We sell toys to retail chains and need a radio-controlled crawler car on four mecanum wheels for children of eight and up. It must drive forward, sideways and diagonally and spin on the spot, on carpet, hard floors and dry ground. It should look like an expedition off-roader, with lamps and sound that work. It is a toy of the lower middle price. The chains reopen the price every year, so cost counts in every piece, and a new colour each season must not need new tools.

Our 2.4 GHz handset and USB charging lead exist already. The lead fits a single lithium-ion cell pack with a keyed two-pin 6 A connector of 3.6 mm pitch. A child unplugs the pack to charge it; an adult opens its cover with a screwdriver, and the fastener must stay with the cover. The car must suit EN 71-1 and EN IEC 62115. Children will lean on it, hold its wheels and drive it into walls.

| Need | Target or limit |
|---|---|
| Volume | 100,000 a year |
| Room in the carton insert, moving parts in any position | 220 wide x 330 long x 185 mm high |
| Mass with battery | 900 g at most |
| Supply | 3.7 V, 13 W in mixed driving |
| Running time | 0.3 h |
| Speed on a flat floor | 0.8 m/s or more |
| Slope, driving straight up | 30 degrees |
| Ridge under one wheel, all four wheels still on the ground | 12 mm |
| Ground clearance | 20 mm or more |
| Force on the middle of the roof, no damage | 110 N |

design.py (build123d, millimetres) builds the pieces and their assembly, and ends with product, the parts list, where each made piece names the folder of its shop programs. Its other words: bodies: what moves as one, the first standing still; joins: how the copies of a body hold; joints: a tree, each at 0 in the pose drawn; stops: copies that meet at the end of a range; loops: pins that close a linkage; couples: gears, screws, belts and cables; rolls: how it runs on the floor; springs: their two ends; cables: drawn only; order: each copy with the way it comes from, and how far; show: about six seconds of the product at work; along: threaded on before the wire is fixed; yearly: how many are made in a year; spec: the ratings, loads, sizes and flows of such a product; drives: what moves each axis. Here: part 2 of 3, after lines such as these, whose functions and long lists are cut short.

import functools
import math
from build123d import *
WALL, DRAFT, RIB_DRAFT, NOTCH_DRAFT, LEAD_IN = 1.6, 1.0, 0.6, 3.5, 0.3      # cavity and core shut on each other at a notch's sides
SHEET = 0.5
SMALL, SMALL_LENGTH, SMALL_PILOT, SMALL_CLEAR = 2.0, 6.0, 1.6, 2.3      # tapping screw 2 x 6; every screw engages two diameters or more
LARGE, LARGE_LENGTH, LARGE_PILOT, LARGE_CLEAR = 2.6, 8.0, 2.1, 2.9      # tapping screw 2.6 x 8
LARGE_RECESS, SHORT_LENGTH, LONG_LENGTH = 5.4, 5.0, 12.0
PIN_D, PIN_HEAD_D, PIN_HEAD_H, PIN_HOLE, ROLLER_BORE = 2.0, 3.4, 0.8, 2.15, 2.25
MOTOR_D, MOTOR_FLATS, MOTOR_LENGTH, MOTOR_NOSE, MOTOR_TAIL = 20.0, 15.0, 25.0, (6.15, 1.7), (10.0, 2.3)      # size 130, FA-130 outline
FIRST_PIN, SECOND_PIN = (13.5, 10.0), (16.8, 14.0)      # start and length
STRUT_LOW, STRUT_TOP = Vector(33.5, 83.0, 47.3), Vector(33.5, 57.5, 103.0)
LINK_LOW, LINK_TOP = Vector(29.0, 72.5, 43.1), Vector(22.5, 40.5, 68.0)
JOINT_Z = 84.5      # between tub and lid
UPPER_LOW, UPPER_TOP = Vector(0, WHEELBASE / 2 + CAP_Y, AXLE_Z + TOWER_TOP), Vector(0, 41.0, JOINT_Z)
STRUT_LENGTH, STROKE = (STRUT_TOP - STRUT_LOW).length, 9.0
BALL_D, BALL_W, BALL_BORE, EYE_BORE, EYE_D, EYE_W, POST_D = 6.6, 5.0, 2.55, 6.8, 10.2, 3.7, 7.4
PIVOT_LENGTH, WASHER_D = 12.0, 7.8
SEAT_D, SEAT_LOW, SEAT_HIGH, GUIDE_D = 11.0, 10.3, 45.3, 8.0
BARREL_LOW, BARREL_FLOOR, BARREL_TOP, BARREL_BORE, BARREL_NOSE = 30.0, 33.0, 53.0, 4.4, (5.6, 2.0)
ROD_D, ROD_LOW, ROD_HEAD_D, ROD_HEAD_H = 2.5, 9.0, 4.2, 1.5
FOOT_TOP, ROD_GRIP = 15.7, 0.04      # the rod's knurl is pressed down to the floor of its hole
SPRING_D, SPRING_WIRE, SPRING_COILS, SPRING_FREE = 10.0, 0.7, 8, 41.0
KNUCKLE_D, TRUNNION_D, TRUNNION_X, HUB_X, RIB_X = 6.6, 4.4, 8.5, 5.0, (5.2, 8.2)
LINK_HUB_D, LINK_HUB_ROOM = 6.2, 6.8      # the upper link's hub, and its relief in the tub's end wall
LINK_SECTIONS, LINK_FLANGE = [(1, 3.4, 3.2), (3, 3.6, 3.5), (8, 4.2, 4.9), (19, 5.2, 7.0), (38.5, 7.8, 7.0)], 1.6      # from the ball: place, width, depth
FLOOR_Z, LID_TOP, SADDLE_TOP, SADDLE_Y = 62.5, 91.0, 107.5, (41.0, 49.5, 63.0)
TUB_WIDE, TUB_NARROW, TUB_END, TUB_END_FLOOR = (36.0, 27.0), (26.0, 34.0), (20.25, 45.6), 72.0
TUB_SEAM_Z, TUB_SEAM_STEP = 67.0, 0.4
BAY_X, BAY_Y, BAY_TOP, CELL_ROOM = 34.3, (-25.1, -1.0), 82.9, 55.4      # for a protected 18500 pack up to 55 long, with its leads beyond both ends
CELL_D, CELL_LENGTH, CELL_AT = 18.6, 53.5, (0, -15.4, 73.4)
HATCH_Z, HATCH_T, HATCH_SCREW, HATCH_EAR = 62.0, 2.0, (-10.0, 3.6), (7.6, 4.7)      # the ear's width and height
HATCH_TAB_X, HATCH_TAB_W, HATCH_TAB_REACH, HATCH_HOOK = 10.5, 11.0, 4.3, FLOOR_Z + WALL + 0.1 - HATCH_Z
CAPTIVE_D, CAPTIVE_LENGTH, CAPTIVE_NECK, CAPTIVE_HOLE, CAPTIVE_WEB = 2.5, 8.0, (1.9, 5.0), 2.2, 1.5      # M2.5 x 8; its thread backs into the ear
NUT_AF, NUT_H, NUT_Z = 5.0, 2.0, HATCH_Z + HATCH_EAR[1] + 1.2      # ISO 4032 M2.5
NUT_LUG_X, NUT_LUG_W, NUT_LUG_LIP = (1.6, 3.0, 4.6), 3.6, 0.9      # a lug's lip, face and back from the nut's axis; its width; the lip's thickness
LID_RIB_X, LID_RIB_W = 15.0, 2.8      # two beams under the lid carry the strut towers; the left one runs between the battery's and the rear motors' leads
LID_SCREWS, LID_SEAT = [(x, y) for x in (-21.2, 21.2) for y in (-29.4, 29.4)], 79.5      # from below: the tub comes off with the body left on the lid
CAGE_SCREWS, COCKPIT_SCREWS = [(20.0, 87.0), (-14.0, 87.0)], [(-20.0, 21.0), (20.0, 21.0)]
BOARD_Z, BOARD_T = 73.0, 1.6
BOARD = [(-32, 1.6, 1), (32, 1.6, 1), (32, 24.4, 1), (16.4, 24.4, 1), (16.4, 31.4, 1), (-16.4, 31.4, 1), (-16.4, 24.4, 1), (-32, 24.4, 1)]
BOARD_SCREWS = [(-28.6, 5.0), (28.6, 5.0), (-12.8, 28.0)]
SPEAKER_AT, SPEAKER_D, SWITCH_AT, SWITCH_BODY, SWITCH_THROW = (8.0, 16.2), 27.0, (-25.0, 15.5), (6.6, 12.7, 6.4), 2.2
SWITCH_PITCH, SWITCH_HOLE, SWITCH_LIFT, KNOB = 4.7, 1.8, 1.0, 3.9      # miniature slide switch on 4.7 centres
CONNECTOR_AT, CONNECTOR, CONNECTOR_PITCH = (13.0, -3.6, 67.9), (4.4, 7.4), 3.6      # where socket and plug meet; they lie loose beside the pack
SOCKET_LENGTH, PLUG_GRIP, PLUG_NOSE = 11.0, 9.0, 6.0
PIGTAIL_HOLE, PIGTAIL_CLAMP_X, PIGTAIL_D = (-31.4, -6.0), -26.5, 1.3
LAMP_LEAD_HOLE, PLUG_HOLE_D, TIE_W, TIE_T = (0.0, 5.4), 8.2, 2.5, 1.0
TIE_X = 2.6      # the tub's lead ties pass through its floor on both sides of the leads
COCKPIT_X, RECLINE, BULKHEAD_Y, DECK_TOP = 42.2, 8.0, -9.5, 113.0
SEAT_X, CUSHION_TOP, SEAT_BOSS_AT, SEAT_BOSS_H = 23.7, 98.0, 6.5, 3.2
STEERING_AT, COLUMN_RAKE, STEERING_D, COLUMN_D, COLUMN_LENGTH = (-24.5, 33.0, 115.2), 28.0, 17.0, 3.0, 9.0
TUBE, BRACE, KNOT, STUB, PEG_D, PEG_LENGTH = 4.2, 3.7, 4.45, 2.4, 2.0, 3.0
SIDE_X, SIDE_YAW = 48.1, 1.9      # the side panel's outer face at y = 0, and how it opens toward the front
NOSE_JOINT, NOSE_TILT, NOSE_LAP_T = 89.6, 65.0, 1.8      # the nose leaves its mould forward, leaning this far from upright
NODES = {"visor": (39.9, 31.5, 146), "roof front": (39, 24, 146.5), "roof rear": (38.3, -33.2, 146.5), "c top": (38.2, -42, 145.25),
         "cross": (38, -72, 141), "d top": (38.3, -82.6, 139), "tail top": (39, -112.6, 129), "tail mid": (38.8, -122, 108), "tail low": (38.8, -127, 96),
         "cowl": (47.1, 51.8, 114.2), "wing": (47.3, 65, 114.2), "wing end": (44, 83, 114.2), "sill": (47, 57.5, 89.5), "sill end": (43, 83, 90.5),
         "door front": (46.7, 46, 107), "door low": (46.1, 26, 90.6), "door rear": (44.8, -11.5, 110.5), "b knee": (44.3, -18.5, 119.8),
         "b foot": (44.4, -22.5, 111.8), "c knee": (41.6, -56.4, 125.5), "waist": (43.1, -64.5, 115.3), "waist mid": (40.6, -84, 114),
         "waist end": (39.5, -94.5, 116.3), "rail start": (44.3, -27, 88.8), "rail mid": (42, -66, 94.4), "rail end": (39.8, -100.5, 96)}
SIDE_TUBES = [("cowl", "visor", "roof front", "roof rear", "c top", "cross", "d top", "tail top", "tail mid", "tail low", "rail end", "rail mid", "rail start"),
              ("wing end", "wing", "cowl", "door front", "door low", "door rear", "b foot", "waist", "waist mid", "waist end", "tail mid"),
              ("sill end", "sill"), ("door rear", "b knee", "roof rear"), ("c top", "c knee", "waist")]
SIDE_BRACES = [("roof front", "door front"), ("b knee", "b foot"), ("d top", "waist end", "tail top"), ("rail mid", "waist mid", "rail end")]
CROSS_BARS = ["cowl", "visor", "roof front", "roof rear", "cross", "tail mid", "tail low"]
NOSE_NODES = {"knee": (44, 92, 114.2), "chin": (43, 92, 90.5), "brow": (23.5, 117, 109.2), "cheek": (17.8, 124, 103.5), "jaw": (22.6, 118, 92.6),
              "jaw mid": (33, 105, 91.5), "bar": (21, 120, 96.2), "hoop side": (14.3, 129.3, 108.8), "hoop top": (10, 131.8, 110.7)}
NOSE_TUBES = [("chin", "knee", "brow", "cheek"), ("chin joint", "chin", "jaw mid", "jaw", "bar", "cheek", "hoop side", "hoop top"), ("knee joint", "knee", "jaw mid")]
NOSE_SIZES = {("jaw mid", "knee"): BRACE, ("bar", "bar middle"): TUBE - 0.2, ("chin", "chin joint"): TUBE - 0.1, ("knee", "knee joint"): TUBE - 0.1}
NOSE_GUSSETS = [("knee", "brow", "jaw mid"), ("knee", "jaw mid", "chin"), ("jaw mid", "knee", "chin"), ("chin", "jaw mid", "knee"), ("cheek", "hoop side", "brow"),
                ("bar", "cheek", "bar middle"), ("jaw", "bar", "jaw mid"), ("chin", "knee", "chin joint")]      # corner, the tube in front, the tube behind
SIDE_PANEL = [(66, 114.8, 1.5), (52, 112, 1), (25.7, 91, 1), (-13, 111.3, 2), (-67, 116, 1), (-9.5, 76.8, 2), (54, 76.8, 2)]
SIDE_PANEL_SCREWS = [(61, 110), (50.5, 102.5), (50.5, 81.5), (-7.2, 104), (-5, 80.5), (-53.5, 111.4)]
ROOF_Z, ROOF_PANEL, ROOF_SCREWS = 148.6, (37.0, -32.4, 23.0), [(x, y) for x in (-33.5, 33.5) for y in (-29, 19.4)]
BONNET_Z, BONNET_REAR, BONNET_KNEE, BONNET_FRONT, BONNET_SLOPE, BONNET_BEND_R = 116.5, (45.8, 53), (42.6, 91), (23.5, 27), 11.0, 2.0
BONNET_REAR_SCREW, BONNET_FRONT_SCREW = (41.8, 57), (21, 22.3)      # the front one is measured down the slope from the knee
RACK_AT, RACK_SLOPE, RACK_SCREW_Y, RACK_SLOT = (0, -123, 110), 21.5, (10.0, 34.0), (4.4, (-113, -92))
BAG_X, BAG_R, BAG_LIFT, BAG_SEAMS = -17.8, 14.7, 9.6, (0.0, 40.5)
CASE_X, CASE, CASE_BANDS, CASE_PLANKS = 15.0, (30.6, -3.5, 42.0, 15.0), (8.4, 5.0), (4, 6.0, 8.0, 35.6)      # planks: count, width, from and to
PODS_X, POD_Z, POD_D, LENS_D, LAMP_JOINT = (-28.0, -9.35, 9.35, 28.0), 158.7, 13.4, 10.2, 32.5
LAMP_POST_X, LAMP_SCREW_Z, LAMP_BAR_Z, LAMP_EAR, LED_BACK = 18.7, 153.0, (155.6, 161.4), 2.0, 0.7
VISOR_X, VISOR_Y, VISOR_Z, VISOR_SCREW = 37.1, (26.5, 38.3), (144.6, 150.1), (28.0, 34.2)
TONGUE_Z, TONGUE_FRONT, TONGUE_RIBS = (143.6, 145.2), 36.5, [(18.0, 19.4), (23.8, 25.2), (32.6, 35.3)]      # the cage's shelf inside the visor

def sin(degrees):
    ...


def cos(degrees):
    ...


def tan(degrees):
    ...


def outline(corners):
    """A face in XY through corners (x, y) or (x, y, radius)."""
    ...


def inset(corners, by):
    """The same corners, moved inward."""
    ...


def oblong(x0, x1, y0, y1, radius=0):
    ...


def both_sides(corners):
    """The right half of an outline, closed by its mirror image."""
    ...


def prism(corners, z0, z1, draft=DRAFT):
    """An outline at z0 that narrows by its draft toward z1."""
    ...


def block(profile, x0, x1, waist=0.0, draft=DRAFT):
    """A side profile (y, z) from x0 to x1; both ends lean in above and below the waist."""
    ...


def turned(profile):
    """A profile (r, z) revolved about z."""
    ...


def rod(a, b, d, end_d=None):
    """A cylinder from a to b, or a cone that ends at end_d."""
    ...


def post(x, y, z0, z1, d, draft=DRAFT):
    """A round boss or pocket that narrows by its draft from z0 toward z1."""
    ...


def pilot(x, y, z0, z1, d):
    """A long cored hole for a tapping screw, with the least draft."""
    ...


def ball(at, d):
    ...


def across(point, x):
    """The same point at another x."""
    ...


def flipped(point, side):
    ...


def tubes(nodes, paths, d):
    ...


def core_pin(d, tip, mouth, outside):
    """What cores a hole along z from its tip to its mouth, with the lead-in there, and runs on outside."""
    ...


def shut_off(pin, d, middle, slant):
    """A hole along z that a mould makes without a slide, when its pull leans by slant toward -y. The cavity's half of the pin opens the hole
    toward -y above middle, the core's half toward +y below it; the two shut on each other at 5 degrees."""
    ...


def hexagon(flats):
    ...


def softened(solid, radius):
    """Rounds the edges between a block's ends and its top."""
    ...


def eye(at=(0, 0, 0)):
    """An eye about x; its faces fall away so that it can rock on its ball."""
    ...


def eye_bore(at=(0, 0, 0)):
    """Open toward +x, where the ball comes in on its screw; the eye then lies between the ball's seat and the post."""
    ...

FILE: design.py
def make_upper_link():
    """From its trunnion at the origin along y. It alone holds the axle sideways, so it grows to an H section toward the chassis."""
    length = (UPPER_LOW - UPPER_TOP).length
    rows = [*((length - s, wide / 2, deep / 2) for s, wide, deep in LINK_SECTIONS), (0, LINK_SECTIONS[-1][1] / 2, 3.0)]
    section = lambda y, x, z: Wire.make_polygon([(u, y, v) for u, v in both_sides([(x - z * tan(DRAFT), -z), (x, 0), (x - z * tan(DRAFT), z)])])
    with BuildPart() as link:
        add(Solid.make_loft([section(*row) for row in rows], ruled=True))
        add([ball((0, length, 0), KNUCKLE_D), rod((-TRUNNION_X, 0, 0), (TRUNNION_X, 0, 0), TRUNNION_D), rod((-HUB_X, 0, 0), (HUB_X, 0, 0), LINK_HUB_D)])
        # Pockets above and below, and cores in the ball
        pocket = both_sides([(rows[-1][1] - LINK_FLANGE, -1.2), (0.6, length - 12)])
        add([prism(pocket, 4 * s, 0.9 * s) for s in (1, -1)], mode=Mode.SUBTRACT)
        add([post(0, length, s * KNUCKLE_D / 2, 0.7 * s, 2.6, 3) for s in (1, -1)], mode=Mode.SUBTRACT)
    return link.part


# The strut's pieces, all but the spring, share one frame: the lower eye at the origin, z toward the upper eye.
def foot_core(outside=1.0):
    """The rod's hole; its narrow end cores the foot's neck."""
    return core_pin(ROD_D - ROD_GRIP, ROD_LOW, FOOT_TOP, outside) + post(0, 0, ROD_LOW + 1, ROD_LOW - 2.2, 1.6, 0)


def make_strut_foot():
    with BuildPart() as foot:
        with BuildSketch(Plane.XZ):
            Polygon((0, 4), (1.5, 4), (2.6, 6), (2.7, SEAT_LOW - 2), (SEAT_D / 2, SEAT_LOW - 1.7), (SEAT_D / 2, SEAT_LOW - 0.05), (GUIDE_D / 2, SEAT_LOW + 0.02),
                    (GUIDE_D / 2, SEAT_LOW + 4.6), (GUIDE_D / 2 - 0.6, FOOT_TOP), (0, FOOT_TOP), align=None)
        revolve(axis=Axis.Z)
        add(eye())
        add([eye_bore(), foot_core()], mode=Mode.SUBTRACT)
    return foot.part


def strut_rod_profile():
    r, head, top = ROD_D / 2, ROD_HEAD_D / 2, BARREL_FLOOR + ROD_HEAD_H
    return [(0, ROD_LOW), (r - LEAD_IN, ROD_LOW), (r, ROD_LOW + LEAD_IN), (r, BARREL_FLOOR), (head, BARREL_FLOOR), (head, top - LEAD_IN), (head - LEAD_IN, top), (0, top)]


def make_strut_rod():
    with BuildPart() as part:
        with BuildSketch(Plane.XZ):
            Polygon(*strut_rod_profile(), align=None)
        revolve(axis=Axis.Z)
    return part.part


def barrel_bore(z):
    return BARREL_BORE / 2 + (z - BARREL_FLOOR) * tan(0.55)


def make_strut_barrel():
    nose, tip = BARREL_NOSE[0] / 2, BARREL_LOW - BARREL_NOSE[1]
    with BuildPart() as barrel:
        with BuildSketch(Plane.XZ):
            Polygon((ROD_D / 2 + 0.1, tip), (nose - 0.1, tip), (nose, BARREL_LOW), (GUIDE_D / 2 - 0.8, BARREL_LOW), (GUIDE_D / 2 - 0.25, BARREL_LOW + 0.6), (GUIDE_D / 2, SEAT_HIGH), (SEAT_D / 2, SEAT_HIGH),
                    (SEAT_D / 2 - 0.3, BARREL_TOP), (barrel_bore(BARREL_TOP), BARREL_TOP), (barrel_bore(BARREL_FLOOR), BARREL_FLOOR), (ROD_D / 2 + 0.1, BARREL_FLOOR), align=None)
        revolve(axis=Axis.Z)
    return barrel.part


def make_strut_cap():
    """Its plug ends the rod's stroke"""
    stop = BARREL_FLOOR + ROD_HEAD_H + STROKE
    with BuildPart() as cap:
        with BuildSketch(Plane.XZ):
            Polygon((0, stop), (barrel_bore(stop) - 0.4, stop), (barrel_bore(stop) - 0.03, stop + 0.5), (barrel_bore(BARREL_TOP) - 0.03, BARREL_TOP), (3.6, BARREL_TOP),
                    (3.6, BARREL_TOP + 1), (2.4, BARREL_TOP + 1.6), (1.5, STRUT_LENGTH - 4), (0, STRUT_LENGTH - 4), align=None)
        revolve(axis=Axis.Z)
        add(eye((0, 0, STRUT_LENGTH)))
        add(eye_bore((0, 0, STRUT_LENGTH)), mode=Mode.SUBTRACT)
    return cap.part


def make_strut_spring():
    with BuildPart() as spring:
        with BuildSketch():
            Circle(SPRING_D / 2)
            Circle(SPRING_D / 2 - SPRING_WIRE, mode=Mode.SUBTRACT)
        extrude(amount=SEAT_HIGH - SEAT_LOW)
    return spring.part


# ================================================================ chassis
def tub_plan(step=0.0):
    (wx, wy), (nx, ny) = TUB_WIDE, (v - step for v in TUB_NARROW)
    return both_sides([(nx, -ny, 2), (nx, -wy), (wx, -wy, 2), (wx, wy, 2), (nx, wy), (nx, ny, 2)])


def tub_pivot_holes(side, outside=0.0):
    return [rod((side * (LINK_TOP.X + BALL_W / 2 - PIVOT_LENGTH - 0.5), y, LINK_TOP.Z), (side * (LINK_TOP.X + outside), y, LINK_TOP.Z), LARGE_PILOT) for y in (-LINK_TOP.Y, LINK_TOP.Y)]


def trunnion_ribs(z0, z1):
    return [prism(oblong(*sorted((s * RIB_X[0], s * RIB_X[1])), *sorted((e * (UPPER_TOP.Y - 4.6), e * (UPPER_TOP.Y + 3.8)))), z0, z1, RIB_DRAFT) for s in (1, -1) for e in (1, -1)]


def trunnion_seats():
    return [rod((-TRUNNION_X - 0.3, y, JOINT_Z), (TRUNNION_X + 0.3, y, JOINT_Z), TRUNNION_D + 0.2) for y in (-UPPER_TOP.Y, UPPER_TOP.Y)]


def ear_plan(play=0.0):
    (x, y), r = HATCH_SCREW, HATCH_EAR[0] / 2 + play
    return [(x - r, BAY_Y[1] - 3 - play), (x + r, BAY_Y[1] - 3 - play), (x + r, y + r, r - 0.2), (x - r, y + r, r - 0.2)]


def bay_ribs():
    """Partitions at the pack's ends; ribs along its side, under and between which the connector lies."""
    (x, _, z), side, roof, wall = CONNECTOR_AT, CELL_AT[1] + CELL_D / 2 + 0.1, BAY_TOP + 0.5, BAY_Y[1] + 0.4
    over = z + CONNECTOR[1] / 2
    ribs = [prism(oblong(at - 0.7, at + 0.7, side, wall), roof, low, RIB_DRAFT)
            for at, low in ((-18, over + 0.2), (x - SOCKET_LENGTH - 0.9, over - 1), (x - 1, over + 0.2), (x + PLUG_GRIP + 0.9, over - 1))]
    return ribs + [prism(oblong(*sorted((s * CELL_ROOM / 2, s * (CELL_ROOM / 2 + 1.4))), BAY_Y[0] - 0.4, CELL_AT[1] + 1), roof, CELL_AT[2] - 3, RIB_DRAFT) for s in (1, -1)]


def nut_lug(staked):
    """One of two lugs that keep the hatch nut down against its screw's push: heat-staked over the nut's corner, or upright as it leaves the mould."""
    (lip, face, back), foot, seat = NUT_LUG_X, NUT_Z - 0.5, NUT_Z + NUT_H
    top = seat + NUT_LUG_LIP * (1 if staked else (back - lip) / (back - face))
    head = [(lip, top, 0.3), (lip, seat), (face, seat)] if staked else [(face + LEAD_IN, top), (face + 0.05, top - LEAD_IN)]
    return block([(face, foot), (back, foot), (back - 0.06, top), *head], -NUT_LUG_W / 2, NUT_LUG_W / 2, foot)


def make_tub(staked=True):
    inside, (ex, ey), bay = FLOOR_Z + WALL, TUB_END, oblong(-BAY_X, BAY_X, *BAY_Y, 1)
    ends, body = oblong(-ex, ex, -ey, ey, 1.5), prism(tub_plan(TUB_SEAM_STEP), JOINT_Z, FLOOR_Z)
    with BuildPart() as tub:
        add([body, prism(tub_plan(), JOINT_Z, TUB_SEAM_Z), prism(ends, JOINT_Z, TUB_END_FLOOR)])
        for side in (1, -1):      # ears of the side links
            y, low = LINK_TOP.Y + POST_D / 2, LINK_TOP.Z - POST_D / 2
            add(block([(-y - 0.2, TUB_END_FLOOR + 1), (-y, low, 3.5), (y, low, 3.5), (y + 0.2, TUB_END_FLOOR + 1)], side * 11.2, side * (LINK_TOP.X - BALL_W / 2 + 0.03), TUB_END_FLOOR + 1, RIB_DRAFT))
        add([prism(inset(tub_plan(), WALL), JOINT_Z, inside), prism(inset(ends, WALL), JOINT_Z, TUB_END_FLOOR + WALL)], mode=Mode.SUBTRACT)
        add([prism(oblong(*sorted((s * 13, s * 18.2)), -37.6, 37.6), TUB_END_FLOOR + 2, LINK_TOP.Z - 2) for s in (1, -1)], mode=Mode.SUBTRACT)
        # All that follows is inside or underneath
        add(prism(oblong(-BAY_X - 1, BAY_X + 1, BAY_Y[0] - 1.2, BAY_Y[1] + WALL, 1.2), FLOOR_Z + 0.5, BAY_TOP + 1.5, RIB_DRAFT))
        add([prism(ear_plan(WALL + 0.2), FLOOR_Z + 0.5, NUT_Z), post(*HATCH_SCREW, NUT_Z - 0.5, NUT_Z + NUT_H + LEAD_IN, NUT_AF + 3.6)])
        add([prism(bay, FLOOR_Z, BAY_TOP), prism(ear_plan(0.3), FLOOR_Z, HATCH_Z + HATCH_EAR[1])], mode=Mode.SUBTRACT)
        add([Pos(HATCH_SCREW) * cut for cut in (prism(hexagon(NUT_AF - 0.05), NUT_Z, NUT_Z + NUT_H + 1, 0), prism(hexagon(NUT_AF + 2 * LEAD_IN), NUT_Z + NUT_H + LEAD_IN, NUT_Z + NUT_H - LEAD_IN, 45),
                                                post(0, 0, FLOOR_Z, NUT_Z + 1, CAPTIVE_D + 0.3, 0))], mode=Mode.SUBTRACT)
        with Locations(HATCH_SCREW), PolarLocations(0, 2, 90):
            add(nut_lug(staked))
        add(bay_ribs())
        add([prism(oblong(x - HATCH_TAB_W / 2 - 0.4, x + HATCH_TAB_W / 2 + 0.4, BAY_Y[0] - 2, BAY_Y[0] + 1), FLOOR_Z, inside + HATCH_T + 0.8) for x in (-HATCH_TAB_X, HATCH_TAB_X)], mode=Mode.SUBTRACT)
        add([rod((-RIB_X[0] - 1, y, JOINT_Z), (RIB_X[0] + 1, y, JOINT_Z), LINK_HUB_ROOM) for y in (-UPPER_TOP.Y, UPPER_TOP.Y)], mode=Mode.SUBTRACT)      # the hubs' reliefs end at the ribs
        add(trunnion_ribs(TUB_END_FLOOR + 1, JOINT_Z))
        add([post(x, y, FLOOR_Z + 1, LID_SEAT + 3, 8.4, RIB_DRAFT) & body for x, y in LID_SCREWS])
        add([post(x + math.copysign(2, x), y + math.copysign(2, y), FLOOR_Z + 1, LID_SEAT + 3, 4, RIB_DRAFT) & body for x, y in LID_SCREWS])      # they run into the corners
        add([post(x, y, FLOOR_Z + 1, BOARD_Z, 4.6) for x, y in BOARD_SCREWS])
        with BuildSketch(Plane.XY.offset(inside)):      # the speaker's nest
            with Locations(SPEAKER_AT), PolarLocations(SPEAKER_D / 2 + 0.8, 4, 45):
                Rectangle(1.2, 4)
        extrude(amount=2.8)
        with BuildSketch(Plane.XY.offset(FLOOR_Z)):      # sound slots and the switch's slot
            with Locations(SPEAKER_AT), GridLocations(3.6, 1, 5, 1):
                SlotOverall(14, 1.6, rotation=90)
            with Locations(SWITCH_AT):
                Rectangle(KNOB + 1, KNOB + 1.2 + SWITCH_THROW)
        extrude(amount=WALL, mode=Mode.SUBTRACT)
        with Locations((*PIGTAIL_HOLE, BAY_TOP)):      # the battery socket passes through on its leads
            Box(CONNECTOR[0] + 0.3, CONNECTOR[1] + 0.3, 4, mode=Mode.SUBTRACT)
        with Locations((0, 0, TUB_END_FLOOR)), GridLocations(2 * TIE_X + TIE_T, 2 * UPPER_TOP.Y, 2, 2):
            Box(TIE_T + 0.4, TIE_W + 0.4, 2 * WALL, mode=Mode.SUBTRACT)
        sill = TUB_END_FLOOR + WALL + 0.4
        for e in (1, -1):      # the notch for the upper link and the leads; its sill stands out, so that the parting ramps away from the wall
            add(prism(oblong(0.2 - HUB_X, HUB_X - 0.2, *sorted((e * (ey - 3), e * (ey + 2)))), JOINT_Z, sill, NOTCH_DRAFT), mode=Mode.SUBTRACT)
            add(prism(oblong(1 - HUB_X, HUB_X - 1, *sorted((e * (ey - 1), e * (ey + 0.3)))), sill, TUB_END_FLOOR))
        add([*trunnion_seats(), *tub_pivot_holes(1), *tub_pivot_holes(-1)], mode=Mode.SUBTRACT)
        for x, y in LID_SCREWS:
            add([post(x, y, FLOOR_Z, LID_SEAT, LARGE_RECESS + 0.4, RIB_DRAFT), post(x, y, LID_SEAT, JOINT_Z, LARGE_CLEAR, 0), post(x, y, LID_SEAT + 3, LID_SEAT + 2, 5.7)], mode=Mode.SUBTRACT)
        add([pilot(x, y, BOARD_Z, inside + 1, SMALL_PILOT) for x, y in BOARD_SCREWS], mode=Mode.SUBTRACT)
    return tub.part


def make_hatch():
    """The battery bay's cover. It lies shut before its screw is started"""
    y, hook = BAY_Y[0], HATCH_HOOK
    tab = [(y + 3.4, 1), (y + 3.3, HATCH_T), (y + 2.2, hook + HATCH_T), (y - HATCH_TAB_REACH + 0.4, hook + HATCH_T), (y - HATCH_TAB_REACH, hook), (y + 0.2, hook), (y + 0.3, 0.5)]
    with BuildPart() as hatch:
        add([prism(inset(oblong(-BAY_X, BAY_X, *BAY_Y, 1), 0.25), 0, HATCH_T), prism(ear_plan(), 0, HATCH_EAR[1])])
        add([block(tab, x - HATCH_TAB_W / 2, x + HATCH_TAB_W / 2, hook) for x in (-HATCH_TAB_X, HATCH_TAB_X)])      # they hook over the tub's floor
        add([post(*HATCH_SCREW, 0, CAPTIVE_WEB + 1, CAPTIVE_HOLE, 0), post(*HATCH_SCREW, HATCH_EAR[1], CAPTIVE_WEB, CAPTIVE_D + 1.1)], mode=Mode.SUBTRACT)
        x, half = HATCH_SCREW[0], HATCH_EAR[0] / 2 - WALL
        add(prism(oblong(x - half, x + half, BAY_Y[1] - 4, HATCH_SCREW[1] - CAPTIVE_D - 0.4), HATCH_EAR[1], HATCH_T), mode=Mode.SUBTRACT)      # the ear is cored to two ribs
        with Locations((0, CELL_AT[1], 0)), GridLocations(1, 3, 1, 4):      # grip
            Box(24, 1.2, 0.6, mode=Mode.SUBTRACT)
    return hatch.part


def lid_side_holes(side, outside=0.0):
    """Pilots of the struts' and the cage's screws."""
    struts = [rod((side * (STRUT_TOP.X + BALL_W / 2 - PIVOT_LENGTH - 0.5), y, STRUT_TOP.Z), (side * (STRUT_TOP.X + outside), y, STRUT_TOP.Z), LARGE_PILOT) for y in (-STRUT_TOP.Y, STRUT_TOP.Y)]
    return struts + [rod((side * (TUB_WIDE[0] - 6.6), y, z), (side * (TUB_WIDE[0] + 1 + outside), y, z), LARGE_PILOT) for y, z in CAGE_SCREWS]


def make_lid():
    (wx, wy), nx, (foot, crest, end) = TUB_WIDE, TUB_NARROW[0], SADDLE_Y
    saddle = both_sides([(foot, LID_TOP), (crest, SADDLE_TOP, 2), (end - 0.4, SADDLE_TOP, 3), (end, JOINT_Z)])
    room = both_sides([(foot + 1, LID_TOP - WALL), (crest + 1, SADDLE_TOP - WALL, 0.5), (end - 0.4 - WALL, SADDLE_TOP - WALL, 1.4), (end - WALL, JOINT_Z - 1)])
    middle, backbone, r = oblong(-wx, wx, -wy, wy, 2), block(saddle, -nx, nx, JOINT_Z), POST_D / 2 + 0.25
    with BuildPart() as lid:
        add([prism(middle, JOINT_Z, LID_TOP), backbone])
        add([prism(inset(middle, WALL), JOINT_Z, LID_TOP - WALL), block(room, WALL - nx, nx - WALL, JOINT_Z - 1)], mode=Mode.SUBTRACT)
        for side in (1, -1):
            for y in (-STRUT_TOP.Y, STRUT_TOP.Y):
                add([rod((side * (nx - 1), y, STRUT_TOP.Z), (side * (STRUT_TOP.X - BALL_W / 2), y, STRUT_TOP.Z), POST_D + 0.4, POST_D),
                     block([(y - r - 0.8, JOINT_Z), (y - r, STRUT_TOP.Z), (y + r, STRUT_TOP.Z), (y + r + 0.8, JOINT_Z)], side * (nx - 1.4), side * (nx + 0.5), STRUT_TOP.Z),
                     prism(oblong(*sorted((side * 22.3, side * (nx - 1))), y - 2.5, y + 2.5), SADDLE_TOP - 1, STRUT_TOP.Z - 2.6)])
            add([prism(oblong(*sorted((side * (wx - 7.8), side * (wx - 1))), y - 2.5, y + 2.5), LID_TOP - 1, JOINT_Z + 0.1) for y, z in CAGE_SCREWS])
        # All that follows is inside
        beams = [prism(oblong(x - LID_RIB_W / 2, x + LID_RIB_W / 2, -crest, crest), SADDLE_TOP, JOINT_Z, RIB_DRAFT) for x in (-LID_RIB_X, LID_RIB_X)]
        add([rib & backbone for rib in (*beams, *trunnion_ribs(LID_TOP + 8, JOINT_Z))])
        add([post(x, y, LID_TOP - 0.5, LID_SEAT + 2, 5.6) for x, y in LID_SCREWS])
        x, y = PIGTAIL_CLAMP_X, PIGTAIL_HOLE[1]
        add(prism(oblong(x - 0.7, x + 0.7, y - 4, y + 4), LID_TOP - 0.5, BAY_TOP + 1.5 + PIGTAIL_D - 0.1))      # it pinches the battery socket's leads on the bay's roof
        add([post(x, y, LID_TOP - 0.5, LID_TOP - 6, 4.4) for x, y in COCKPIT_SCREWS])
        add([pilot(x, y, LID_SEAT + 2, LID_TOP - WALL, LARGE_PILOT) for x, y in LID_SCREWS], mode=Mode.SUBTRACT)
        add([post(x, y, LID_TOP, LID_TOP - 5, SMALL_PILOT, 0) for x, y in COCKPIT_SCREWS], mode=Mode.SUBTRACT)
        add([*trunnion_seats(), *lid_side_holes(1), *lid_side_holes(-1), post(*LAMP_LEAD_HOLE, LID_TOP, LID_TOP - 2, PLUG_HOLE_D, 0)], mode=Mode.SUBTRACT)
    return lid.part


def make_board():
    """Receiver, controller, four bridges, sound and lamp stages"""
    with BuildPart() as board:
        with BuildSketch():
            add(outline(BOARD))
            with Locations(*BOARD_SCREWS):
                Circle(1.1, mode=Mode.SUBTRACT)
            with Locations(SWITCH_AT), GridLocations(1, SWITCH_PITCH, 1, 3):
                Circle(SWITCH_HOLE / 2, mode=Mode.SUBTRACT)
        extrude(amount=BOARD_T)
    return board.part


# ================================================================ cockpit
def bulkhead_y(z):
    return BULKHEAD_Y - (z - LID_TOP) * tan(RECLINE)


def seat_frame(side):
    """x across, y up the backrest, z forward from its back."""
    return Plane((side * SEAT_X, bulkhead_y(CUSHION_TOP) + SEAT_BOSS_H / cos(RECLINE), CUSHION_TOP), (-1, 0, 0), (0, cos(RECLINE), sin(RECLINE))).location


STEERING = Plane(STEERING_AT, (1, 0, 0), (0, -cos(COLUMN_RAKE), sin(COLUMN_RAKE))).location


def seat_screw_holes(behind=2.0):
    middles = [(seat_frame(s) * Pos(0, SEAT_BOSS_AT, -SEAT_BOSS_H - WALL / 2)).position for s in (1, -1)]
    return [rod(p + Vector(0, WALL, 0), p - Vector(0, behind, 0), SMALL_CLEAR + 0.2) for p in middles]

def column_saddle():
    """An open seat in the instrument hood, in which the steering column is glued"""
    r = COLUMN_D / 2 + 0.03
    return STEERING * prism([(-r, -r, r - 0.01), (r, -r, r - 0.01), (r + 0.2, 9), (-r - 0.2, 9)], -COLUMN_LENGTH - 0.05, 0, 0)


def hood(x, r, top, y0, y1):
    """An arched instrument hood on the dashboard."""
    return Pos(x, 0, 0) * Rot(0, 0, 90) * block([(-r - 0.3, 100), (-r, top, r - 0.2), (r, top, r - 0.2), (r + 0.3, 100)], y0, y1, 100, 3)


def make_cockpit():
    low, top, skirt, x = LID_TOP, DECK_TOP, SADDLE_TOP + 1.8, COCKPIT_X
    plan = both_sides([(39, -70.5, 4), (x, -15), (x, 49.2, 1)])
    sunk = low - 2 * WALL
    deck = [(bulkhead_y(sunk), sunk), (bulkhead_y(top - 3.5), top - 3.5), (-16.5, top), (-80, top), (-80, sunk)]
    wing = [(7.7, sunk), (4, 104.5), (-7, top), (-20, top), (-20, sunk)]
    dash = [(32.4, sunk), (35, 102), (41.5, top - 0.6, 3), (60, top - 0.6), (60, sunk)]
    pods = [(STEERING_AT[0], 7.5, 116.5), (0, 5.8, 118)]
    with BuildPart() as cockpit:
        add([block(deck, -50, 50), block(dash, -50, 50), prism(oblong(-50, 50, -15, 36), low, low + WALL, 0), *(block(wing, s * 36.2, s * 50, low) for s in (1, -1))])
        add(prism(plan, low, top + 1), mode=Mode.INTERSECT)
        humps = [(oblong(-5.8, 5.8, -14, 41, 2), 99), (oblong(-11.6, 11.6, -50, -8, 2.5), 116.5), *((oblong(s * SEAT_X - 11, s * SEAT_X + 11, -14, 13, 4), CUSHION_TOP) for s in (1, -1))]
        add([prism(corners, low, high, 2) for corners, high in humps])
        add([*(hood(at, r, high, 37.6, 46) for at, r, high in pods), hood(0, pods[1][1] - 2.6, pods[1][2] + 0.5, 37.3, 46.3)])
        add([prism(oblong(k * 4.2 - 1.55, k * 4.2 + 1.55, *ends, 0.6), 116, 117.3, 5) for k in range(-2, 3) for ends in ((-46, -32.5), (-31.3, -18))])      # engine cover: louvres,
        add([prism(oblong(-8.6, 8.6, -10, -7.5), low + 1, 110), *(prism(oblong(*sorted((s * 8.2, s * 11.2)), -11, -7.0), low + 1, 113) for s in (1, -1))])      # and a ledge between two shoulders
        caps = [(s * 27, y, d) for s in (1, -1) for y, d in ((-28, 13), (-56, 8))]      # filler caps
        add([post(cap_x, y, top - 0.5, top + 1, d, 10) for cap_x, y, d in caps])
        add([post(cap_x, y, top + 1, top + 0.3, d - 3, 10) for cap_x, y, d in caps], mode=Mode.SUBTRACT)
        face = Plane((0, 38, 106.8), (1, 0, 0), (0, -10.4, 6.5))
        add([face.location * post(at, 0, -0.1, 0.55, 7.4, 60) for at in (-37, -13, 13, 22, 31)])      # dials
        room = prism(inset(plan, WALL), low - 1, top + 1)
        add([block(inset(deck, WALL), -50, 50) & room, block(inset(dash, WALL), -50, 50) & room, *(block(inset(wing, WALL), s * (36.2 + 1.4), s * 50, low) & room for s in (1, -1))], mode=Mode.SUBTRACT)
        add([prism(inset(corners, WALL), low, high - WALL, 2) for corners, high in humps], mode=Mode.SUBTRACT)
        add([hood(at, r - WALL, high - WALL, 39.2, 44.5) for at, r, high in pods], mode=Mode.SUBTRACT)
        add(prism(oblong(STEERING_AT[0] - 3, STEERING_AT[0] + 3, 38.5, 44.6), pods[0][2] - 0.8, 108))      # the steering column's seat
        for end in (1, -1):      # room for the lid's raised ends and the struts
            add(block([(end * 38.5, low - 1), (end * 47.8, skirt), (end * 90, skirt), (end * 90, low - 1)], -60, 60), mode=Mode.SUBTRACT)
        add([*seat_screw_holes(), column_saddle(), post(*LAMP_LEAD_HOLE, low, 101, PLUG_HOLE_D - 0.4, 0), *(post(x, y, low, low + 2, SMALL_CLEAR, 0) for x, y in COCKPIT_SCREWS)], mode=Mode.SUBTRACT)
    return cockpit.part


def make_seat():
    shape = both_sides([(11.4, 0), (11.8, 29, 8), (6.2, 34.5), (5.6, 39.5, 3)])
    with BuildPart() as seat:
        add(prism(shape, 0, 2.2, 2))
        add([prism([(s * 7.7, 0.5), (s * 11, 0.5), (s * 11.3, 24, 1), (s * 7.7, 30, 0.9)], 2, 6, 8) for s in (1, -1)])      # bolsters
        add(prism(both_sides([(5.9, 29.5, 1), (5.1, 38.9, 2.6)]), 2, 4, 12))      # headrest
        add([prism(oblong(x - 2.1, x + 2.1, 0.8, 28.4, 0.8), 2, 3, 12) for x in (-4.8, 0, 4.8)])      # pleats
        add(post(0, SEAT_BOSS_AT, 0, -SEAT_BOSS_H, 4.6))
        add([prism(oblong(x - 0.65, x + 0.65, 1, 11), 0, -SEAT_BOSS_H) for x in (-6.5, 6.5)])      # ribs that lean on the bulkhead
        add(post(0, SEAT_BOSS_AT, -SEAT_BOSS_H, 1.7, SMALL_PILOT, 0), mode=Mode.SUBTRACT)
    return seat.part


def make_steering_wheel():
    with BuildPart() as wheel:
        Torus(STEERING_D / 2 - 1, 1, rotation=(0, 0, 90))
        add(turned([(0, -COLUMN_LENGTH), (COLUMN_D / 2, -COLUMN_LENGTH), (COLUMN_D / 2, -1.4), (2.4, -1.4), (2.3, 1.2, 0.6), (0, 1.2)]))
        for angle in (10, 170, 270):
            add(Rot(0, 0, angle) * prism(oblong(1.5, STEERING_D / 2 - 1, -0.9, 0.9), -0.5, 0.6, 3))
    return wheel.part


# ================================================================ cage
SIDE = Plane((SIDE_X, 0, 0), (sin(SIDE_YAW), cos(SIDE_YAW), 0), (cos(SIDE_YAW), -sin(SIDE_YAW), 0)).location      # the side panel's outer face: x forward, y up
BONNET = Pos(0, BONNET_KNEE[1], BONNET_Z) * Rot(-BONNET_SLOPE, 0, 0)      # the underside of the bonnet's slope
RACK = Pos(RACK_AT) * Rot(RACK_SLOPE, 0, 0)      # the luggage rack's top


def nose_joints():
    return [Vector(NODES[n][0], NOSE_JOINT, NODES[n][2]) for n in ("wing end", "sill end")]


def nose_lap():
    """The face on which nose and side frame are glued: x forward from the joint, y up from the sill, z outward. The cage is split there"""
    top, foot = nose_joints()
    return Plane(foot, (0, 1, 0), Vector(0, 1, 0).cross(top - foot)).location, (top - foot).length, NODES["sill end"][1] - NOSE_JOINT


@functools.cache
def make_side_frame_right():
    with BuildPart() as frame:
        add([*(ball(p, KNOT) for p in NODES.values()), *tubes(NODES, SIDE_TUBES, TUBE), *tubes(NODES, SIDE_BRACES, BRACE)])
        add([rod(NODES[n], across(NODES[n], NODES[n][0] - STUB), TUBE - 0.2) for n in CROSS_BARS])
        for name, joint in zip(("wing end", "sill end"), nose_joints()):
            add(rod(NODES[name], joint, TUBE - 0.1))
        lap, high, back = nose_lap()
        add(lap * prism(oblong(back, -0.05, 0, high), 0, NOSE_LAP_T, 4))
        add(SIDE * (prism(inset(SIDE_PANEL, -1.1), -3.1, 0, 1.5) - prism(inset(SIDE_PANEL, 3.3), -3.1, -SHEET - WALL, 10)))      # the plate behind the panel, with a rim round it
        add(SIDE * prism(inset(SIDE_PANEL, -0.2), 1, -SHEET, 0), mode=Mode.SUBTRACT)
        # Bosses and sockets
        add([SIDE * post(y, z, -1.8, -5.2, 4.5, 3) for y, z in SIDE_PANEL_SCREWS])
        add([rod((SIDE_X + y * tan(SIDE_YAW) - 1.6, y, z), (TUB_WIDE[0] - 0.03, y, z), 7.8, 7.4) for y, z in CAGE_SCREWS])
        for y, z in CAGE_SCREWS:
            add([rod((SIDE_X + 2, y, z), (TUB_WIDE[0] + 2, y, z), LARGE_RECESS + 0.1, LARGE_RECESS - 0.2), rod((SIDE_X, y, z), (TUB_WIDE[0] - 1, y, z), LARGE_CLEAR)], mode=Mode.SUBTRACT)
        add(rod(across(STRUT_TOP, SIDE_X + 3), across(STRUT_TOP, SIDE_X - 1.5), WASHER_D + 0.5, WASHER_D + 0.3), mode=Mode.SUBTRACT)      # way to the front strut's screw
        add([SIDE * post(y, z, 0, -6, SMALL_PILOT + 0.18, SIDE_YAW + 0.2) for y, z in SIDE_PANEL_SCREWS], mode=Mode.SUBTRACT)      # tapered to draw along x
        add([rod(across(NODES[n], NODES[n][0] - STUB - 1), across(NODES[n], NODES[n][0] - STUB + PEG_LENGTH + 0.2), PEG_D + 0.3) for n in CROSS_BARS], mode=Mode.SUBTRACT)
    return frame.part


def make_side_frame_left():
    with BuildPart() as frame:
        add(make_side_frame_right().mirror(Plane.YZ))
    return frame.part


def make_top_frame():
    """All cross bars from the cowl to the tail, with the windscreen braces and the luggage rack."""
    end = {n: NODES[n][0] - STUB for n in CROSS_BARS}
    at = lambda name, x: across(NODES[name], x)
    front, (cross_y, cross_z), (under, over) = NODES["roof front"][1], NODES["cross"][1:], TONGUE_Z
    tongue, (_, tail_y, tail_z) = TONGUE_RIBS[-1][1], NODES["tail mid"]
    with BuildPart() as frame:
        add([rod(at(n, -end[n]), at(n, end[n]), TUBE if n in ("cowl", "roof rear") else TUBE - 0.2) for n in CROSS_BARS if n not in ("visor", "roof front")])
        add(block([(front - 2, ROOF_Z), (front + 2, ROOF_Z), (front + 2.1, under), (front - 2.1, under, 1.5)], -end["roof front"], end["roof front"], NODES["roof front"][2], RIB_DRAFT))
        # The lamp bar's shelf is ribbed up to the visor's roof, and its ends are pegged into the side frames
        add(prism(both_sides([(tongue, front), (tongue, TONGUE_FRONT), (16, TONGUE_FRONT), (12, 31.4)]), under, over))
        add([prism(oblong(*sorted((s * x0, s * (x1 - 0.05))), front, TONGUE_FRONT - 0.1), over - 0.1, VISOR_Z[1] - 1.6) for x0, x1 in TONGUE_RIBS for s in (1, -1)])
        add([rod(at("visor", s * (tongue - 1)), at("visor", s * end["visor"]), TUBE - 0.2) for s in (1, -1)])
        add([rod(at(n, s * (end[n] - 0.5)), at(n, s * (end[n] + PEG_LENGTH)), PEG_D) for n in CROSS_BARS for s in (1, -1)])
        for s in (1, -1):
            add(prism(oblong(*sorted((s * 31.4, s * 35.6)), NODES["roof rear"][1] + 0.5, front), ROOF_Z, ROOF_Z - 1.8))
            top, foot = Vector(s * 4.2, 31.5, over - 0.3), at("cowl", s * 19.4) - Vector(0, 1.7, 0)
            add([rod(top, foot, BRACE - 0.2), ball(top, BRACE), ball(foot, BRACE), rod(at("roof rear", s * 21.4), at("cross", s * 15.4), BRACE)])
            x, y = s * BONNET_REAR_SCREW[0], BONNET_REAR_SCREW[1]
            add(prism(oblong(x - 2.3, x + 2.3, NODES["cowl"][1] + 0.6, y + 2.3, 1.5), BONNET_Z, BONNET_Z - 5.2))
        add([prism(oblong(x - 2.2, x + 2.2, *sorted((y - math.copysign(2.2, y), y + math.copysign(3.6, y))), 1), ROOF_Z, ROOF_Z - 4.9) for x, y in ROOF_SCREWS])
        add(block([(cross_y, cross_z), (cross_y - 1.9, cross_z), (cross_y - 4, 129), (cross_y - 3.7, 121), (cross_y - 2.1, 121)], -18.4, 18.4, cross_z))
        add(prism(oblong(-14, 14, cross_y - 6, cross_y + 1), 120, 126.6), mode=Mode.SUBTRACT)      # the wall is open under the rack
        add(RACK * prism(both_sides([(22, -0.3), (22, 38), (17.5, 44), (17.5, 51.2)]), 0, -2, 2))
        add(prism(oblong(-RACK_SLOT[0] / 2, RACK_SLOT[0] / 2, *RACK_SLOT[1], 0.6), RACK_AT[2] + 20, RACK_AT[2], 0), mode=Mode.SUBTRACT)
        add(block([(tail_y, tail_z), (tail_y + 2.1, tail_z), (tail_y + 2.9, tail_z + 2), (tail_y, tail_z + 1.6)], -22.1, 22.1, tail_z + 1.2))
        add(rod(at("tail mid", -1.5) - Vector(0, 0.5, 0), at("tail low", -1.5) + Vector(0, 0.5, 0), BRACE - 0.3))
        # Screw holes and the lamp leads' slot
        add([post(x, y, ROOF_Z, ROOF_Z - 6, SMALL_PILOT, 0) for x, y in ROOF_SCREWS], mode=Mode.SUBTRACT)
        add([post(s * BONNET_REAR_SCREW[0], BONNET_REAR_SCREW[1], BONNET_Z, BONNET_Z - 6, SMALL_PILOT, 0) for s in (1, -1)], mode=Mode.SUBTRACT)
        add([post(s * VISOR_SCREW[0], VISOR_SCREW[1], under, over, SMALL_CLEAR, 0) for s in (1, -1)], mode=Mode.SUBTRACT)
        add(prism(oblong(-1.7, 1.7, 26.9, 36, 1.6), under, over, 0), mode=Mode.SUBTRACT)
        for x, y in luggage_screws():
            p = (RACK * Pos(x, y, -1)).position
            add(prism(oblong(p.X - 1.4, p.X + 1.4, p.Y - 1.85, p.Y + 1.85, 1.35), p.Z - 3, p.Z + 3, 0), mode=Mode.SUBTRACT)
    return frame.part


def nose_holes():
    """Pilots of the bonnet's screws, formed by shut-offs"""
    x, y = BONNET_FRONT_SCREW
    halves = shut_off(post(0, 0, 0.5, -5.4, SMALL_PILOT, 0), SMALL_PILOT, -2.4, NOSE_TILT - BONNET_SLOPE)
    return [[BONNET * Pos(s * x, y) * Rot(0, 0, 180) * half for half in halves] for s in (1, -1)]


def nose_flange(side):
    """It reaches back from the nose's upright and lies inside the side frame's plate. Its top edge falls with the mould's pull."""
    lap, high, back = nose_lap()
    root, low, top = 1.6, KNOT / 2 + 0.1, high - KNOT / 2 - 0.2
    section = lambda x, y, thick: Wire.make_polygon([(x, low, 0), (x, y, 0), (x, y, -thick), (x, low, -thick)])
    flange = lap * Solid.make_loft([section(root, top, NOSE_LAP_T), section(back, top - (root - back) * tan(92 - NOSE_TILT), NOSE_LAP_T - 0.55)], ruled=True)
    return flange if side > 0 else flange.mirror(Plane.YZ)


def gusset(node, upper, lower, pull):
    """Fills the corner between two tubes where one would hide the other from the mould"""
    def shadow(end, d, way):
        along = (end - node).normalized()
        side, reach = along.cross(pull).normalized(), min((end - node).length, 14)
        plate = lambda half, away: Wire.make_polygon([node + along * t + side * (s * half) + pull * away for t, s in ((0, -1), (reach, -1), (reach, 1), (0, 1))])
        return Solid.make_loft([plate(d / 2 + 0.02, 0), plate(d / 2 + 0.12, 10 * way)], ruled=True)

    return shadow(*upper, -1) & shadow(*lower, 1)


def gusset_edge(node, upper, lower, pull):
    """Rounds a gusset that would end in a knife edge."""
    rises = [(end - node) / (end - node).cross(pull).length for end, _ in (upper, lower)]
    a, b = (rise - pull * rise.dot(pull) for rise in rises)
    tip = (a * lower[1] + b * upper[1]) / 2 / a.cross(b).length * 0.97
    return rod(*(node + tip + pull * rise.dot(pull) * tip.dot(along) for rise, along in zip(rises, (a, b))), 1.7)


def make_nose_frame():
    pull = Vector(0, sin(NOSE_TILT), cos(NOSE_TILT))
    right = {**NOSE_NODES, "knee joint": nose_joints()[0], "chin joint": nose_joints()[1], "bar middle": across(NOSE_NODES["bar"], 0)}
    size = lambda *ends: NOSE_SIZES.get(tuple(sorted(ends)), TUBE)
    with BuildPart() as nose:
        parts = [rod(flipped(NOSE_NODES[n], -1), NOSE_NODES[n], d) for n, d in (("brow", TUBE + 0.1), ("bar", size("bar", "bar middle")), ("hoop top", TUBE + 0.1))]
        for s in (1, -1):
            nodes = {n: flipped(p, s) for n, p in right.items()}
            parts += [ball(nodes[n], KNOT) for n in NOSE_NODES]
            parts += [rod(nodes[a], nodes[b], size(a, b)) for path in NOSE_TUBES for a, b in zip(path, path[1:])]
            parts += [gusset(nodes[n], *((nodes[end], size(n, end)) for end in ends), pull) for n, *ends in NOSE_GUSSETS]
            parts += [gusset_edge(nodes["knee"], (nodes["jaw mid"], BRACE), (nodes["chin"], TUBE), pull), nose_flange(s)]
        add(parts)
        x, y = BONNET_FRONT_SCREW
        add(BONNET * prism(both_sides([(x + 2.4, y - 2.4, 1.5), (x + 2.4, y + 5.2, 1)]), 0, -2.2, 3))      # the ledge under the bonnet's front edge
        add([BONNET * block([(y - 2.3, -1), (y - 2.1, -4.8), (y + 4.4, -4.8), (y + 5.6, -3.9), (y + 5.2, -1)], s * x - 2.2, s * x + 2.2, -1) for s in (1, -1)])
        add([half for hole in nose_holes() for half in hole], mode=Mode.SUBTRACT)
    return nose.part


def panel(corners, holes):
    with BuildPart() as part:
        with BuildSketch():
            add(outline(corners))
            with Locations(*holes):
                Circle(SMALL_CLEAR / 2, mode=Mode.SUBTRACT)
        extrude(amount=SHEET)
    return part.part


def roof_corners():
    return oblong(-ROOF_PANEL[0], *ROOF_PANEL, 1.5)


def make_roof_panel():
    return panel(roof_corners(), ROOF_SCREWS)


def make_side_panel():
    """Turned over, it serves the other side."""
    return panel(SIDE_PANEL, SIDE_PANEL_SCREWS)


def make_bonnet():
    (rear_x, rear_y), (knee_x, knee_y), (front_x, slope) = BONNET_REAR, BONNET_KNEE, BONNET_FRONT
    tangent = BONNET_BEND_R * tan(BONNET_SLOPE / 2)
    flat = Pos(0, 0, BONNET_Z)
    with BuildPart() as bonnet:
        add(flat * panel(both_sides([(rear_x, rear_y, 1.5), (knee_x, knee_y - tangent)]), [flipped((*BONNET_REAR_SCREW, 0), s) for s in (1, -1)]))
        add(BONNET * panel(both_sides([(knee_x, tangent), (front_x, slope, 2)]), [flipped((*BONNET_FRONT_SCREW, 0), s) for s in (1, -1)]))
        edge = Plane.XZ.offset(tangent - knee_y) * outline(oblong(-knee_x, knee_x, BONNET_Z, BONNET_Z + SHEET))
        revolve(edge, Axis((0, knee_y - tangent, BONNET_Z - BONNET_BEND_R), (-1, 0, 0)), BONNET_SLOPE)
    return bonnet.part


# ================================================================ luggage, on the rack's top
def luggage_screws():
    return [(x, y) for x in (BAG_X, CASE_X) for y in RACK_SCREW_Y]


def bag_body(wall):
    """A stuffed roll about y."""
    r = BAG_R
    side = [(0, -7), (r - 4, -6.1, 4), (r - 0.6, 2, 12), (r, 21, 60), (r - 0.6, 37, 12), (r - 4.5, 44.6, 5), (0, 46)]
    side = [(0, side[0][1] + wall), *inset(side, wall)[1:-1], (0, side[-1][1] - wall)]
    return Solid.revolve(outline(side), 360, Axis.Y)


def bag_skin():
    """The roll with the seam round each of its ends."""
    seams = [Solid.revolve(outline([(BAG_R - 6, y), (BAG_R + 1, y - 0.7), (BAG_R + 1, y + 0.7)]), 360, Axis.Y) - bag_body(0.45) for y in BAG_SEAMS]
    return bag_body(0) - seams


def make_bag_upper():
    """Its rim lies in z = 0."""
    creases = [((-11.2, 8), (-8.7, 5.5), (-6.4, 0.8)), ((-13.2, 8.2), (-11.6, 6.1), (-9.3, 0.8)), ((1, 0.8), (2.6, 2.8), (5.7, 4.6)), ((-10.9, 30), (-8.4, 29), (-4.7, 25.8)),
               ((-4.6, 25), (-4.7, 20.7), (-4.3, 16)), ((-3.8, 15.2), (-2.4, 14.6), (-0.1, 15.3)), ((0.3, 26.1), (2.8, 27.1), (5.5, 27.2)), ((-13, 35.4), (-11.2, 37.7), (-9.4, 39.6)),
               ((-11.3, 34.6), (-8.9, 37), (-6.6, 39.6)), ((-9.2, 12.8), (-6.6, 14), (-4.6, 13.5)), ((-7.3, 8.9), (-3.6, 7.4), (1.5, 6.7)), ((8, 30), (10.2, 33.5), (10.6, 38))]
    with BuildPart() as bag:
        add(bag_skin())
        for crease in creases:
            with BuildSketch(Plane.XY.offset(2), mode=Mode.PRIVATE) as line:
                with BuildLine(mode=Mode.PRIVATE) as path:
                    ThreePointArc(*crease)
                SlotArc(path.edge(), 0.7)
            add(Solid.extrude(line.sketch.face(), (0, 0, BAG_R)) - bag_body(0.35), mode=Mode.SUBTRACT)
        add(bag_body(WALL), mode=Mode.SUBTRACT)
        split(bisect_by=Plane.XY)
        for y in RACK_SCREW_Y:
            add(post(0, y, BAG_R - 1.3, 2.6 - BAG_LIFT, 5.4, RIB_DRAFT) & (bag_body(0.8) + post(0, y, 0, -BAG_R, 8, 0)))
            add(pilot(0, y, 2.6 - BAG_LIFT, BAG_R - 4, LARGE_PILOT), mode=Mode.SUBTRACT)
    return bag.part


def make_bag_lower():
    with BuildPart() as bag:
        add(bag_skin() & prism(oblong(-20, 20, -10, 50), 0, -BAG_LIFT, 0))
        add(bag_body(WALL) & prism(oblong(-20, 20, -10, 50), 1, WALL - BAG_LIFT, 0), mode=Mode.SUBTRACT)
        for y in RACK_SCREW_Y:      # cups that centre the upper half's posts
            add(post(0, y, 1 - BAG_LIFT, 4.4 - BAG_LIFT, 7.6))
            add([post(0, y, 4.4 - BAG_LIFT, 2.6 - BAG_LIFT, 5.2), post(0, y, 0, -BAG_LIFT, LARGE_CLEAR, 0)], mode=Mode.SUBTRACT)
    return bag.part


def make_case():
    width, y0, y1, high = CASE
    x, plan = width / 2, oblong(-width / 2, width / 2, y0, y1, 2)
    with BuildPart() as case:
        add(prism(plan, 0, high - 0.8, 1.5))
        fillet(case.faces().sort_by(Axis.Z)[-1].edges(), 1.2)
        for a, b in ((y0 + 0.1, y0 + CASE_BANDS[0]), (y1 - CASE_BANDS[1], y1 - 0.1)):      # end bands
            band = block([(a - 0.3, 0), (a, high - 0.2, 1.5), (b, high - 0.2, 0.8), (b + 0.3, 0)], -x - 0.3, x + 0.3)
            add(softened(band, 0.5))
        add([block([(y0 + 1.8, 0), (y0 + 2.1, high + 0.3, 0.8), (y0 + 6.2, high + 0.3, 0.8), (y0 + 6.5, 0)], s * (x - 1.6), s * (x + 0.6)) for s in (1, -1)])      # corner guards
        with Locations((0, y0 + 2.4, high - 0.2)):      # the lid's seam
            Box(width - 4.4, 0.6, 0.7, mode=Mode.SUBTRACT)
        count, plank, start, end = CASE_PLANKS
        add(prism(oblong(-count * plank / 2, count * plank / 2, start, end, 0.5), high - 0.8, high - 1.05, 15), mode=Mode.SUBTRACT)
        with Locations((0, (start + end) / 2, high - 1.05)), GridLocations(plank, 1, count - 1, 1):
            Box(0.6, end - start - 0.4, 0.5, mode=Mode.SUBTRACT)
        add(prism(inset(plan, WALL), 0, high - 1 - WALL, 1.5), mode=Mode.SUBTRACT)
        for y in RACK_SCREW_Y:
            add(post(0, y, high - 2, 0, 5.4))
            add(pilot(0, y, 0, high - 3, LARGE_PILOT), mode=Mode.SUBTRACT)
    return case.part


# ================================================================ lamp bar: x across, y up, z rearward from the joint of its shells
LAMP = Plane((0, LAMP_JOINT, 0), (1, 0, 0), (0, -1, 0)).location


def visor_screw_holes(below=1.0):
    return [rod((s * VISOR_SCREW[0], VISOR_Z[0] - below, LAMP_JOINT - VISOR_SCREW[1]), (s * VISOR_SCREW[0], TONGUE_Z[0] + SMALL_LENGTH + 0.5, LAMP_JOINT - VISOR_SCREW[1]), SMALL_PILOT) for s in (1, -1)]


def make_lamp_front():
    (low, top), rear, front = VISOR_Z, LAMP_JOINT - VISOR_Y[0], LAMP_JOINT - VISOR_Y[1]
    bar = oblong(PODS_X[0], PODS_X[-1], *LAMP_BAR_Z)
    with BuildPart() as shell:
        add(prism(oblong(-VISOR_X, VISOR_X, low, top, 0.8), rear, front, RIB_DRAFT))
        add(prism(oblong(1.5 - VISOR_X, VISOR_X - 1.5, low - 2, top - 1.4), rear, front + 1.5, RIB_DRAFT), mode=Mode.SUBTRACT)
        add(prism(oblong(1.8 - VISOR_X, VISOR_X - 1.8, low + 0.3, top - 1.5), front + 0.1, front - 0.5, 20))
        boss, (_, peg_y, peg_z) = LAMP_JOINT - VISOR_SCREW[1] + 2.3, NODES["visor"]
        for s in (1, -1):
            x = s * VISOR_SCREW[0]
            add([prism(oblong(x - 2.3, x + 2.3, TONGUE_Z[1] - 0.03, top - 1), front + 1, boss, 0.5),
                 prism(oblong(x - 1.8, x + 1.8, top - 0.8, POD_Z - POD_D / 2 + 0.6), 0, -3.6)])      # screw boss, and the outer pod's foot over it
            add(prism(oblong(*sorted((s * (VISOR_X - 2), s * (VISOR_X + 1))), low - 1, peg_z + TUBE / 2 + 0.1), rear, LAMP_JOINT - peg_y - TUBE / 2 - 0.1), mode=Mode.SUBTRACT)      # round the shelf's end
        add([prism(bar, 0, -2.4), *(post(x, POD_Z, 0, -3.8, POD_D, 2) for x in PODS_X)])
        add([prism(oblong(s * LAMP_POST_X - 2.6, s * LAMP_POST_X + 2.6, top - 0.8, LAMP_BAR_Z[0] + 0.5), 0, -5.4) for s in (1, -1)])
        add(prism(oblong(-31, 31, top - 0.5, top + 0.5), 0, -3.4))
        for x in PODS_X:
            add([post(x, POD_Z, 0, -4, LENS_D + 0.2, 0), post(x, POD_Z, 0, -0.9, LENS_D + 1.3, 0)], mode=Mode.SUBTRACT)
        add([post(s * LAMP_POST_X, LAMP_SCREW_Z, 0, -4.5, SMALL_PILOT, 0) for s in (1, -1)], mode=Mode.SUBTRACT)
        add([*visor_screw_holes(), prism(oblong(-1.8, 1.8, top - 2, top + 1), rear + 0.1, 0.2)], mode=Mode.SUBTRACT)
    return shell.part


def make_lamp_rear():
    dome = lambda r, high: turned([(0, 0), (r, 0), (r - 0.15, high, r - 0.8), (0, high)])
    with BuildPart() as shell:
        add(prism(oblong(PODS_X[0], PODS_X[-1], *LAMP_BAR_Z), 0, 4.2, 2))
        add([Pos(x, POD_Z) * dome(POD_D / 2 - 0.9, 9.4) for x in PODS_X])
        add([prism(oblong(s * LAMP_POST_X - 2.4, s * LAMP_POST_X + 2.4, LAMP_SCREW_Z - 2.4, LAMP_BAR_Z[0] + 2, 2), 0, LAMP_EAR, 0) for s in (1, -1)])
        add(prism(oblong(PODS_X[0], PODS_X[-1], LAMP_BAR_Z[0] + 1.1, LAMP_BAR_Z[1] - 1.1), 0, 3.1, 2), mode=Mode.SUBTRACT)      # way of the leads
        add([Pos(x, POD_Z) * dome(POD_D / 2 - 2.1, 8.2) for x in PODS_X], mode=Mode.SUBTRACT)
        add([prism(oblong(-1.7, 1.7, LAMP_BAR_Z[0] - 1, LAMP_BAR_Z[0] + 2), 0, 2.9), *(post(s * LAMP_POST_X, LAMP_SCREW_Z, 0, LAMP_EAR, SMALL_CLEAR, 0) for s in (1, -1))], mode=Mode.SUBTRACT)
    return shell.part


def make_lens():
    """Its flange lies on z = 0; the socket behind holds the LED."""
    r, crown = LENS_D / 2, 1.6
    with BuildPart() as lens:
        with BuildSketch(Plane.XZ):
            with BuildLine():
                Polyline((0, 3.6), (1.54, 3.6), (1.56, -LED_BACK), (2.6, -LED_BACK), (2.65, 2.2), (r - 1.3, 2.2), (r - 1.2, 0), (r + 0.5, 0), (r + 0.5, 0.8), (r, 0.8), (r - 0.05, 3.2))
                RadiusArc((r - 0.05, 3.2), (0, 3.2 + crown), -((r - 0.05) ** 2 + crown ** 2) / (2 * crown))
                Line((0, 3.2 + crown), (0, 3.6))
            make_face()
        revolve(axis=Axis.Z)
        split(bisect_by=Plane.YZ.offset(r + 0.1), keep=Keep.BOTTOM)      # a flat on the flange for the gate
    return lens.part


# ================================================================ bought parts
def screw(d, length, head, high):
    """A pan-head tapping screw with a cross recess."""
    with BuildPart() as part:
        add(turned([(0, -length), (0.1 * d, -length), (d / 2, 0.8 * d - length), (d / 2, 0), (head / 2, 0), (head / 2, 0.55 * high), (0.34 * head, high), (0, high)]))
        with BuildSketch(Plane.XY.offset(high)):
            Rectangle(0.56 * head, 0.22 * d)
            Rectangle(0.22 * d, 0.56 * head)
        extrude(amount=-0.5 * high, mode=Mode.SUBTRACT)
    return part.part


def make_small_screw():
    return screw(SMALL, SMALL_LENGTH, 3.8, 1.66)


def make_short_screw():
    return screw(SMALL, SHORT_LENGTH, 3.8, 1.66)


def make_hatch_screw():
    """A machine screw, necked under its head so that its thread keeps it in the hatch."""
    r, neck, long = CAPTIVE_D / 2, CAPTIVE_NECK[0] / 2, CAPTIVE_NECK[1]
    with BuildPart() as part:
        add(screw(CAPTIVE_D, CAPTIVE_LENGTH, 5.0, 2.1) & post(0, 0, 0, 3, 6, 0))
        add(turned([(0, 0), (neck, 0), (neck, -long), (r, -long), (r, LEAD_IN - CAPTIVE_LENGTH), (r - LEAD_IN, -CAPTIVE_LENGTH), (0, -CAPTIVE_LENGTH)]))
    return part.part


def make_hatch_nut():
    with BuildPart() as nut:
        add(prism(hexagon(NUT_AF), 0, NUT_H, 0))
        Cylinder(CAPTIVE_D / 2, 2 * NUT_H, mode=Mode.SUBTRACT)
    return nut.part


def make_large_screw():
    return screw(LARGE, LARGE_LENGTH, 4.9, 2.16)


def make_long_screw():
    return screw(LARGE, LONG_LENGTH, 4.9, 2.16)


def make_pivot_screw():
    with BuildPart() as part:
        add(screw(LARGE, PIVOT_LENGTH, 5.4, 2.0))
        Cylinder(WASHER_D / 2, 0.7, align=(Align.CENTER, Align.CENTER, Align.MIN))
    return part.part


def dowel(length):
    with BuildPart() as part:
        Cylinder(PIN_D / 2, length, align=(Align.CENTER, Align.CENTER, Align.MIN))
        chamfer(part.edges().filter_by(GeomType.CIRCLE), 0.2)
    return part.part


def make_first_pin():
    return dowel(FIRST_PIN[1])


def make_second_pin():
    return dowel(SECOND_PIN[1])


MOTOR_TABS = [(-MOTOR_FLATS / 2 - 1.4, y, 2 - MOTOR_LENGTH) for y in (-3.5, 3.5)]
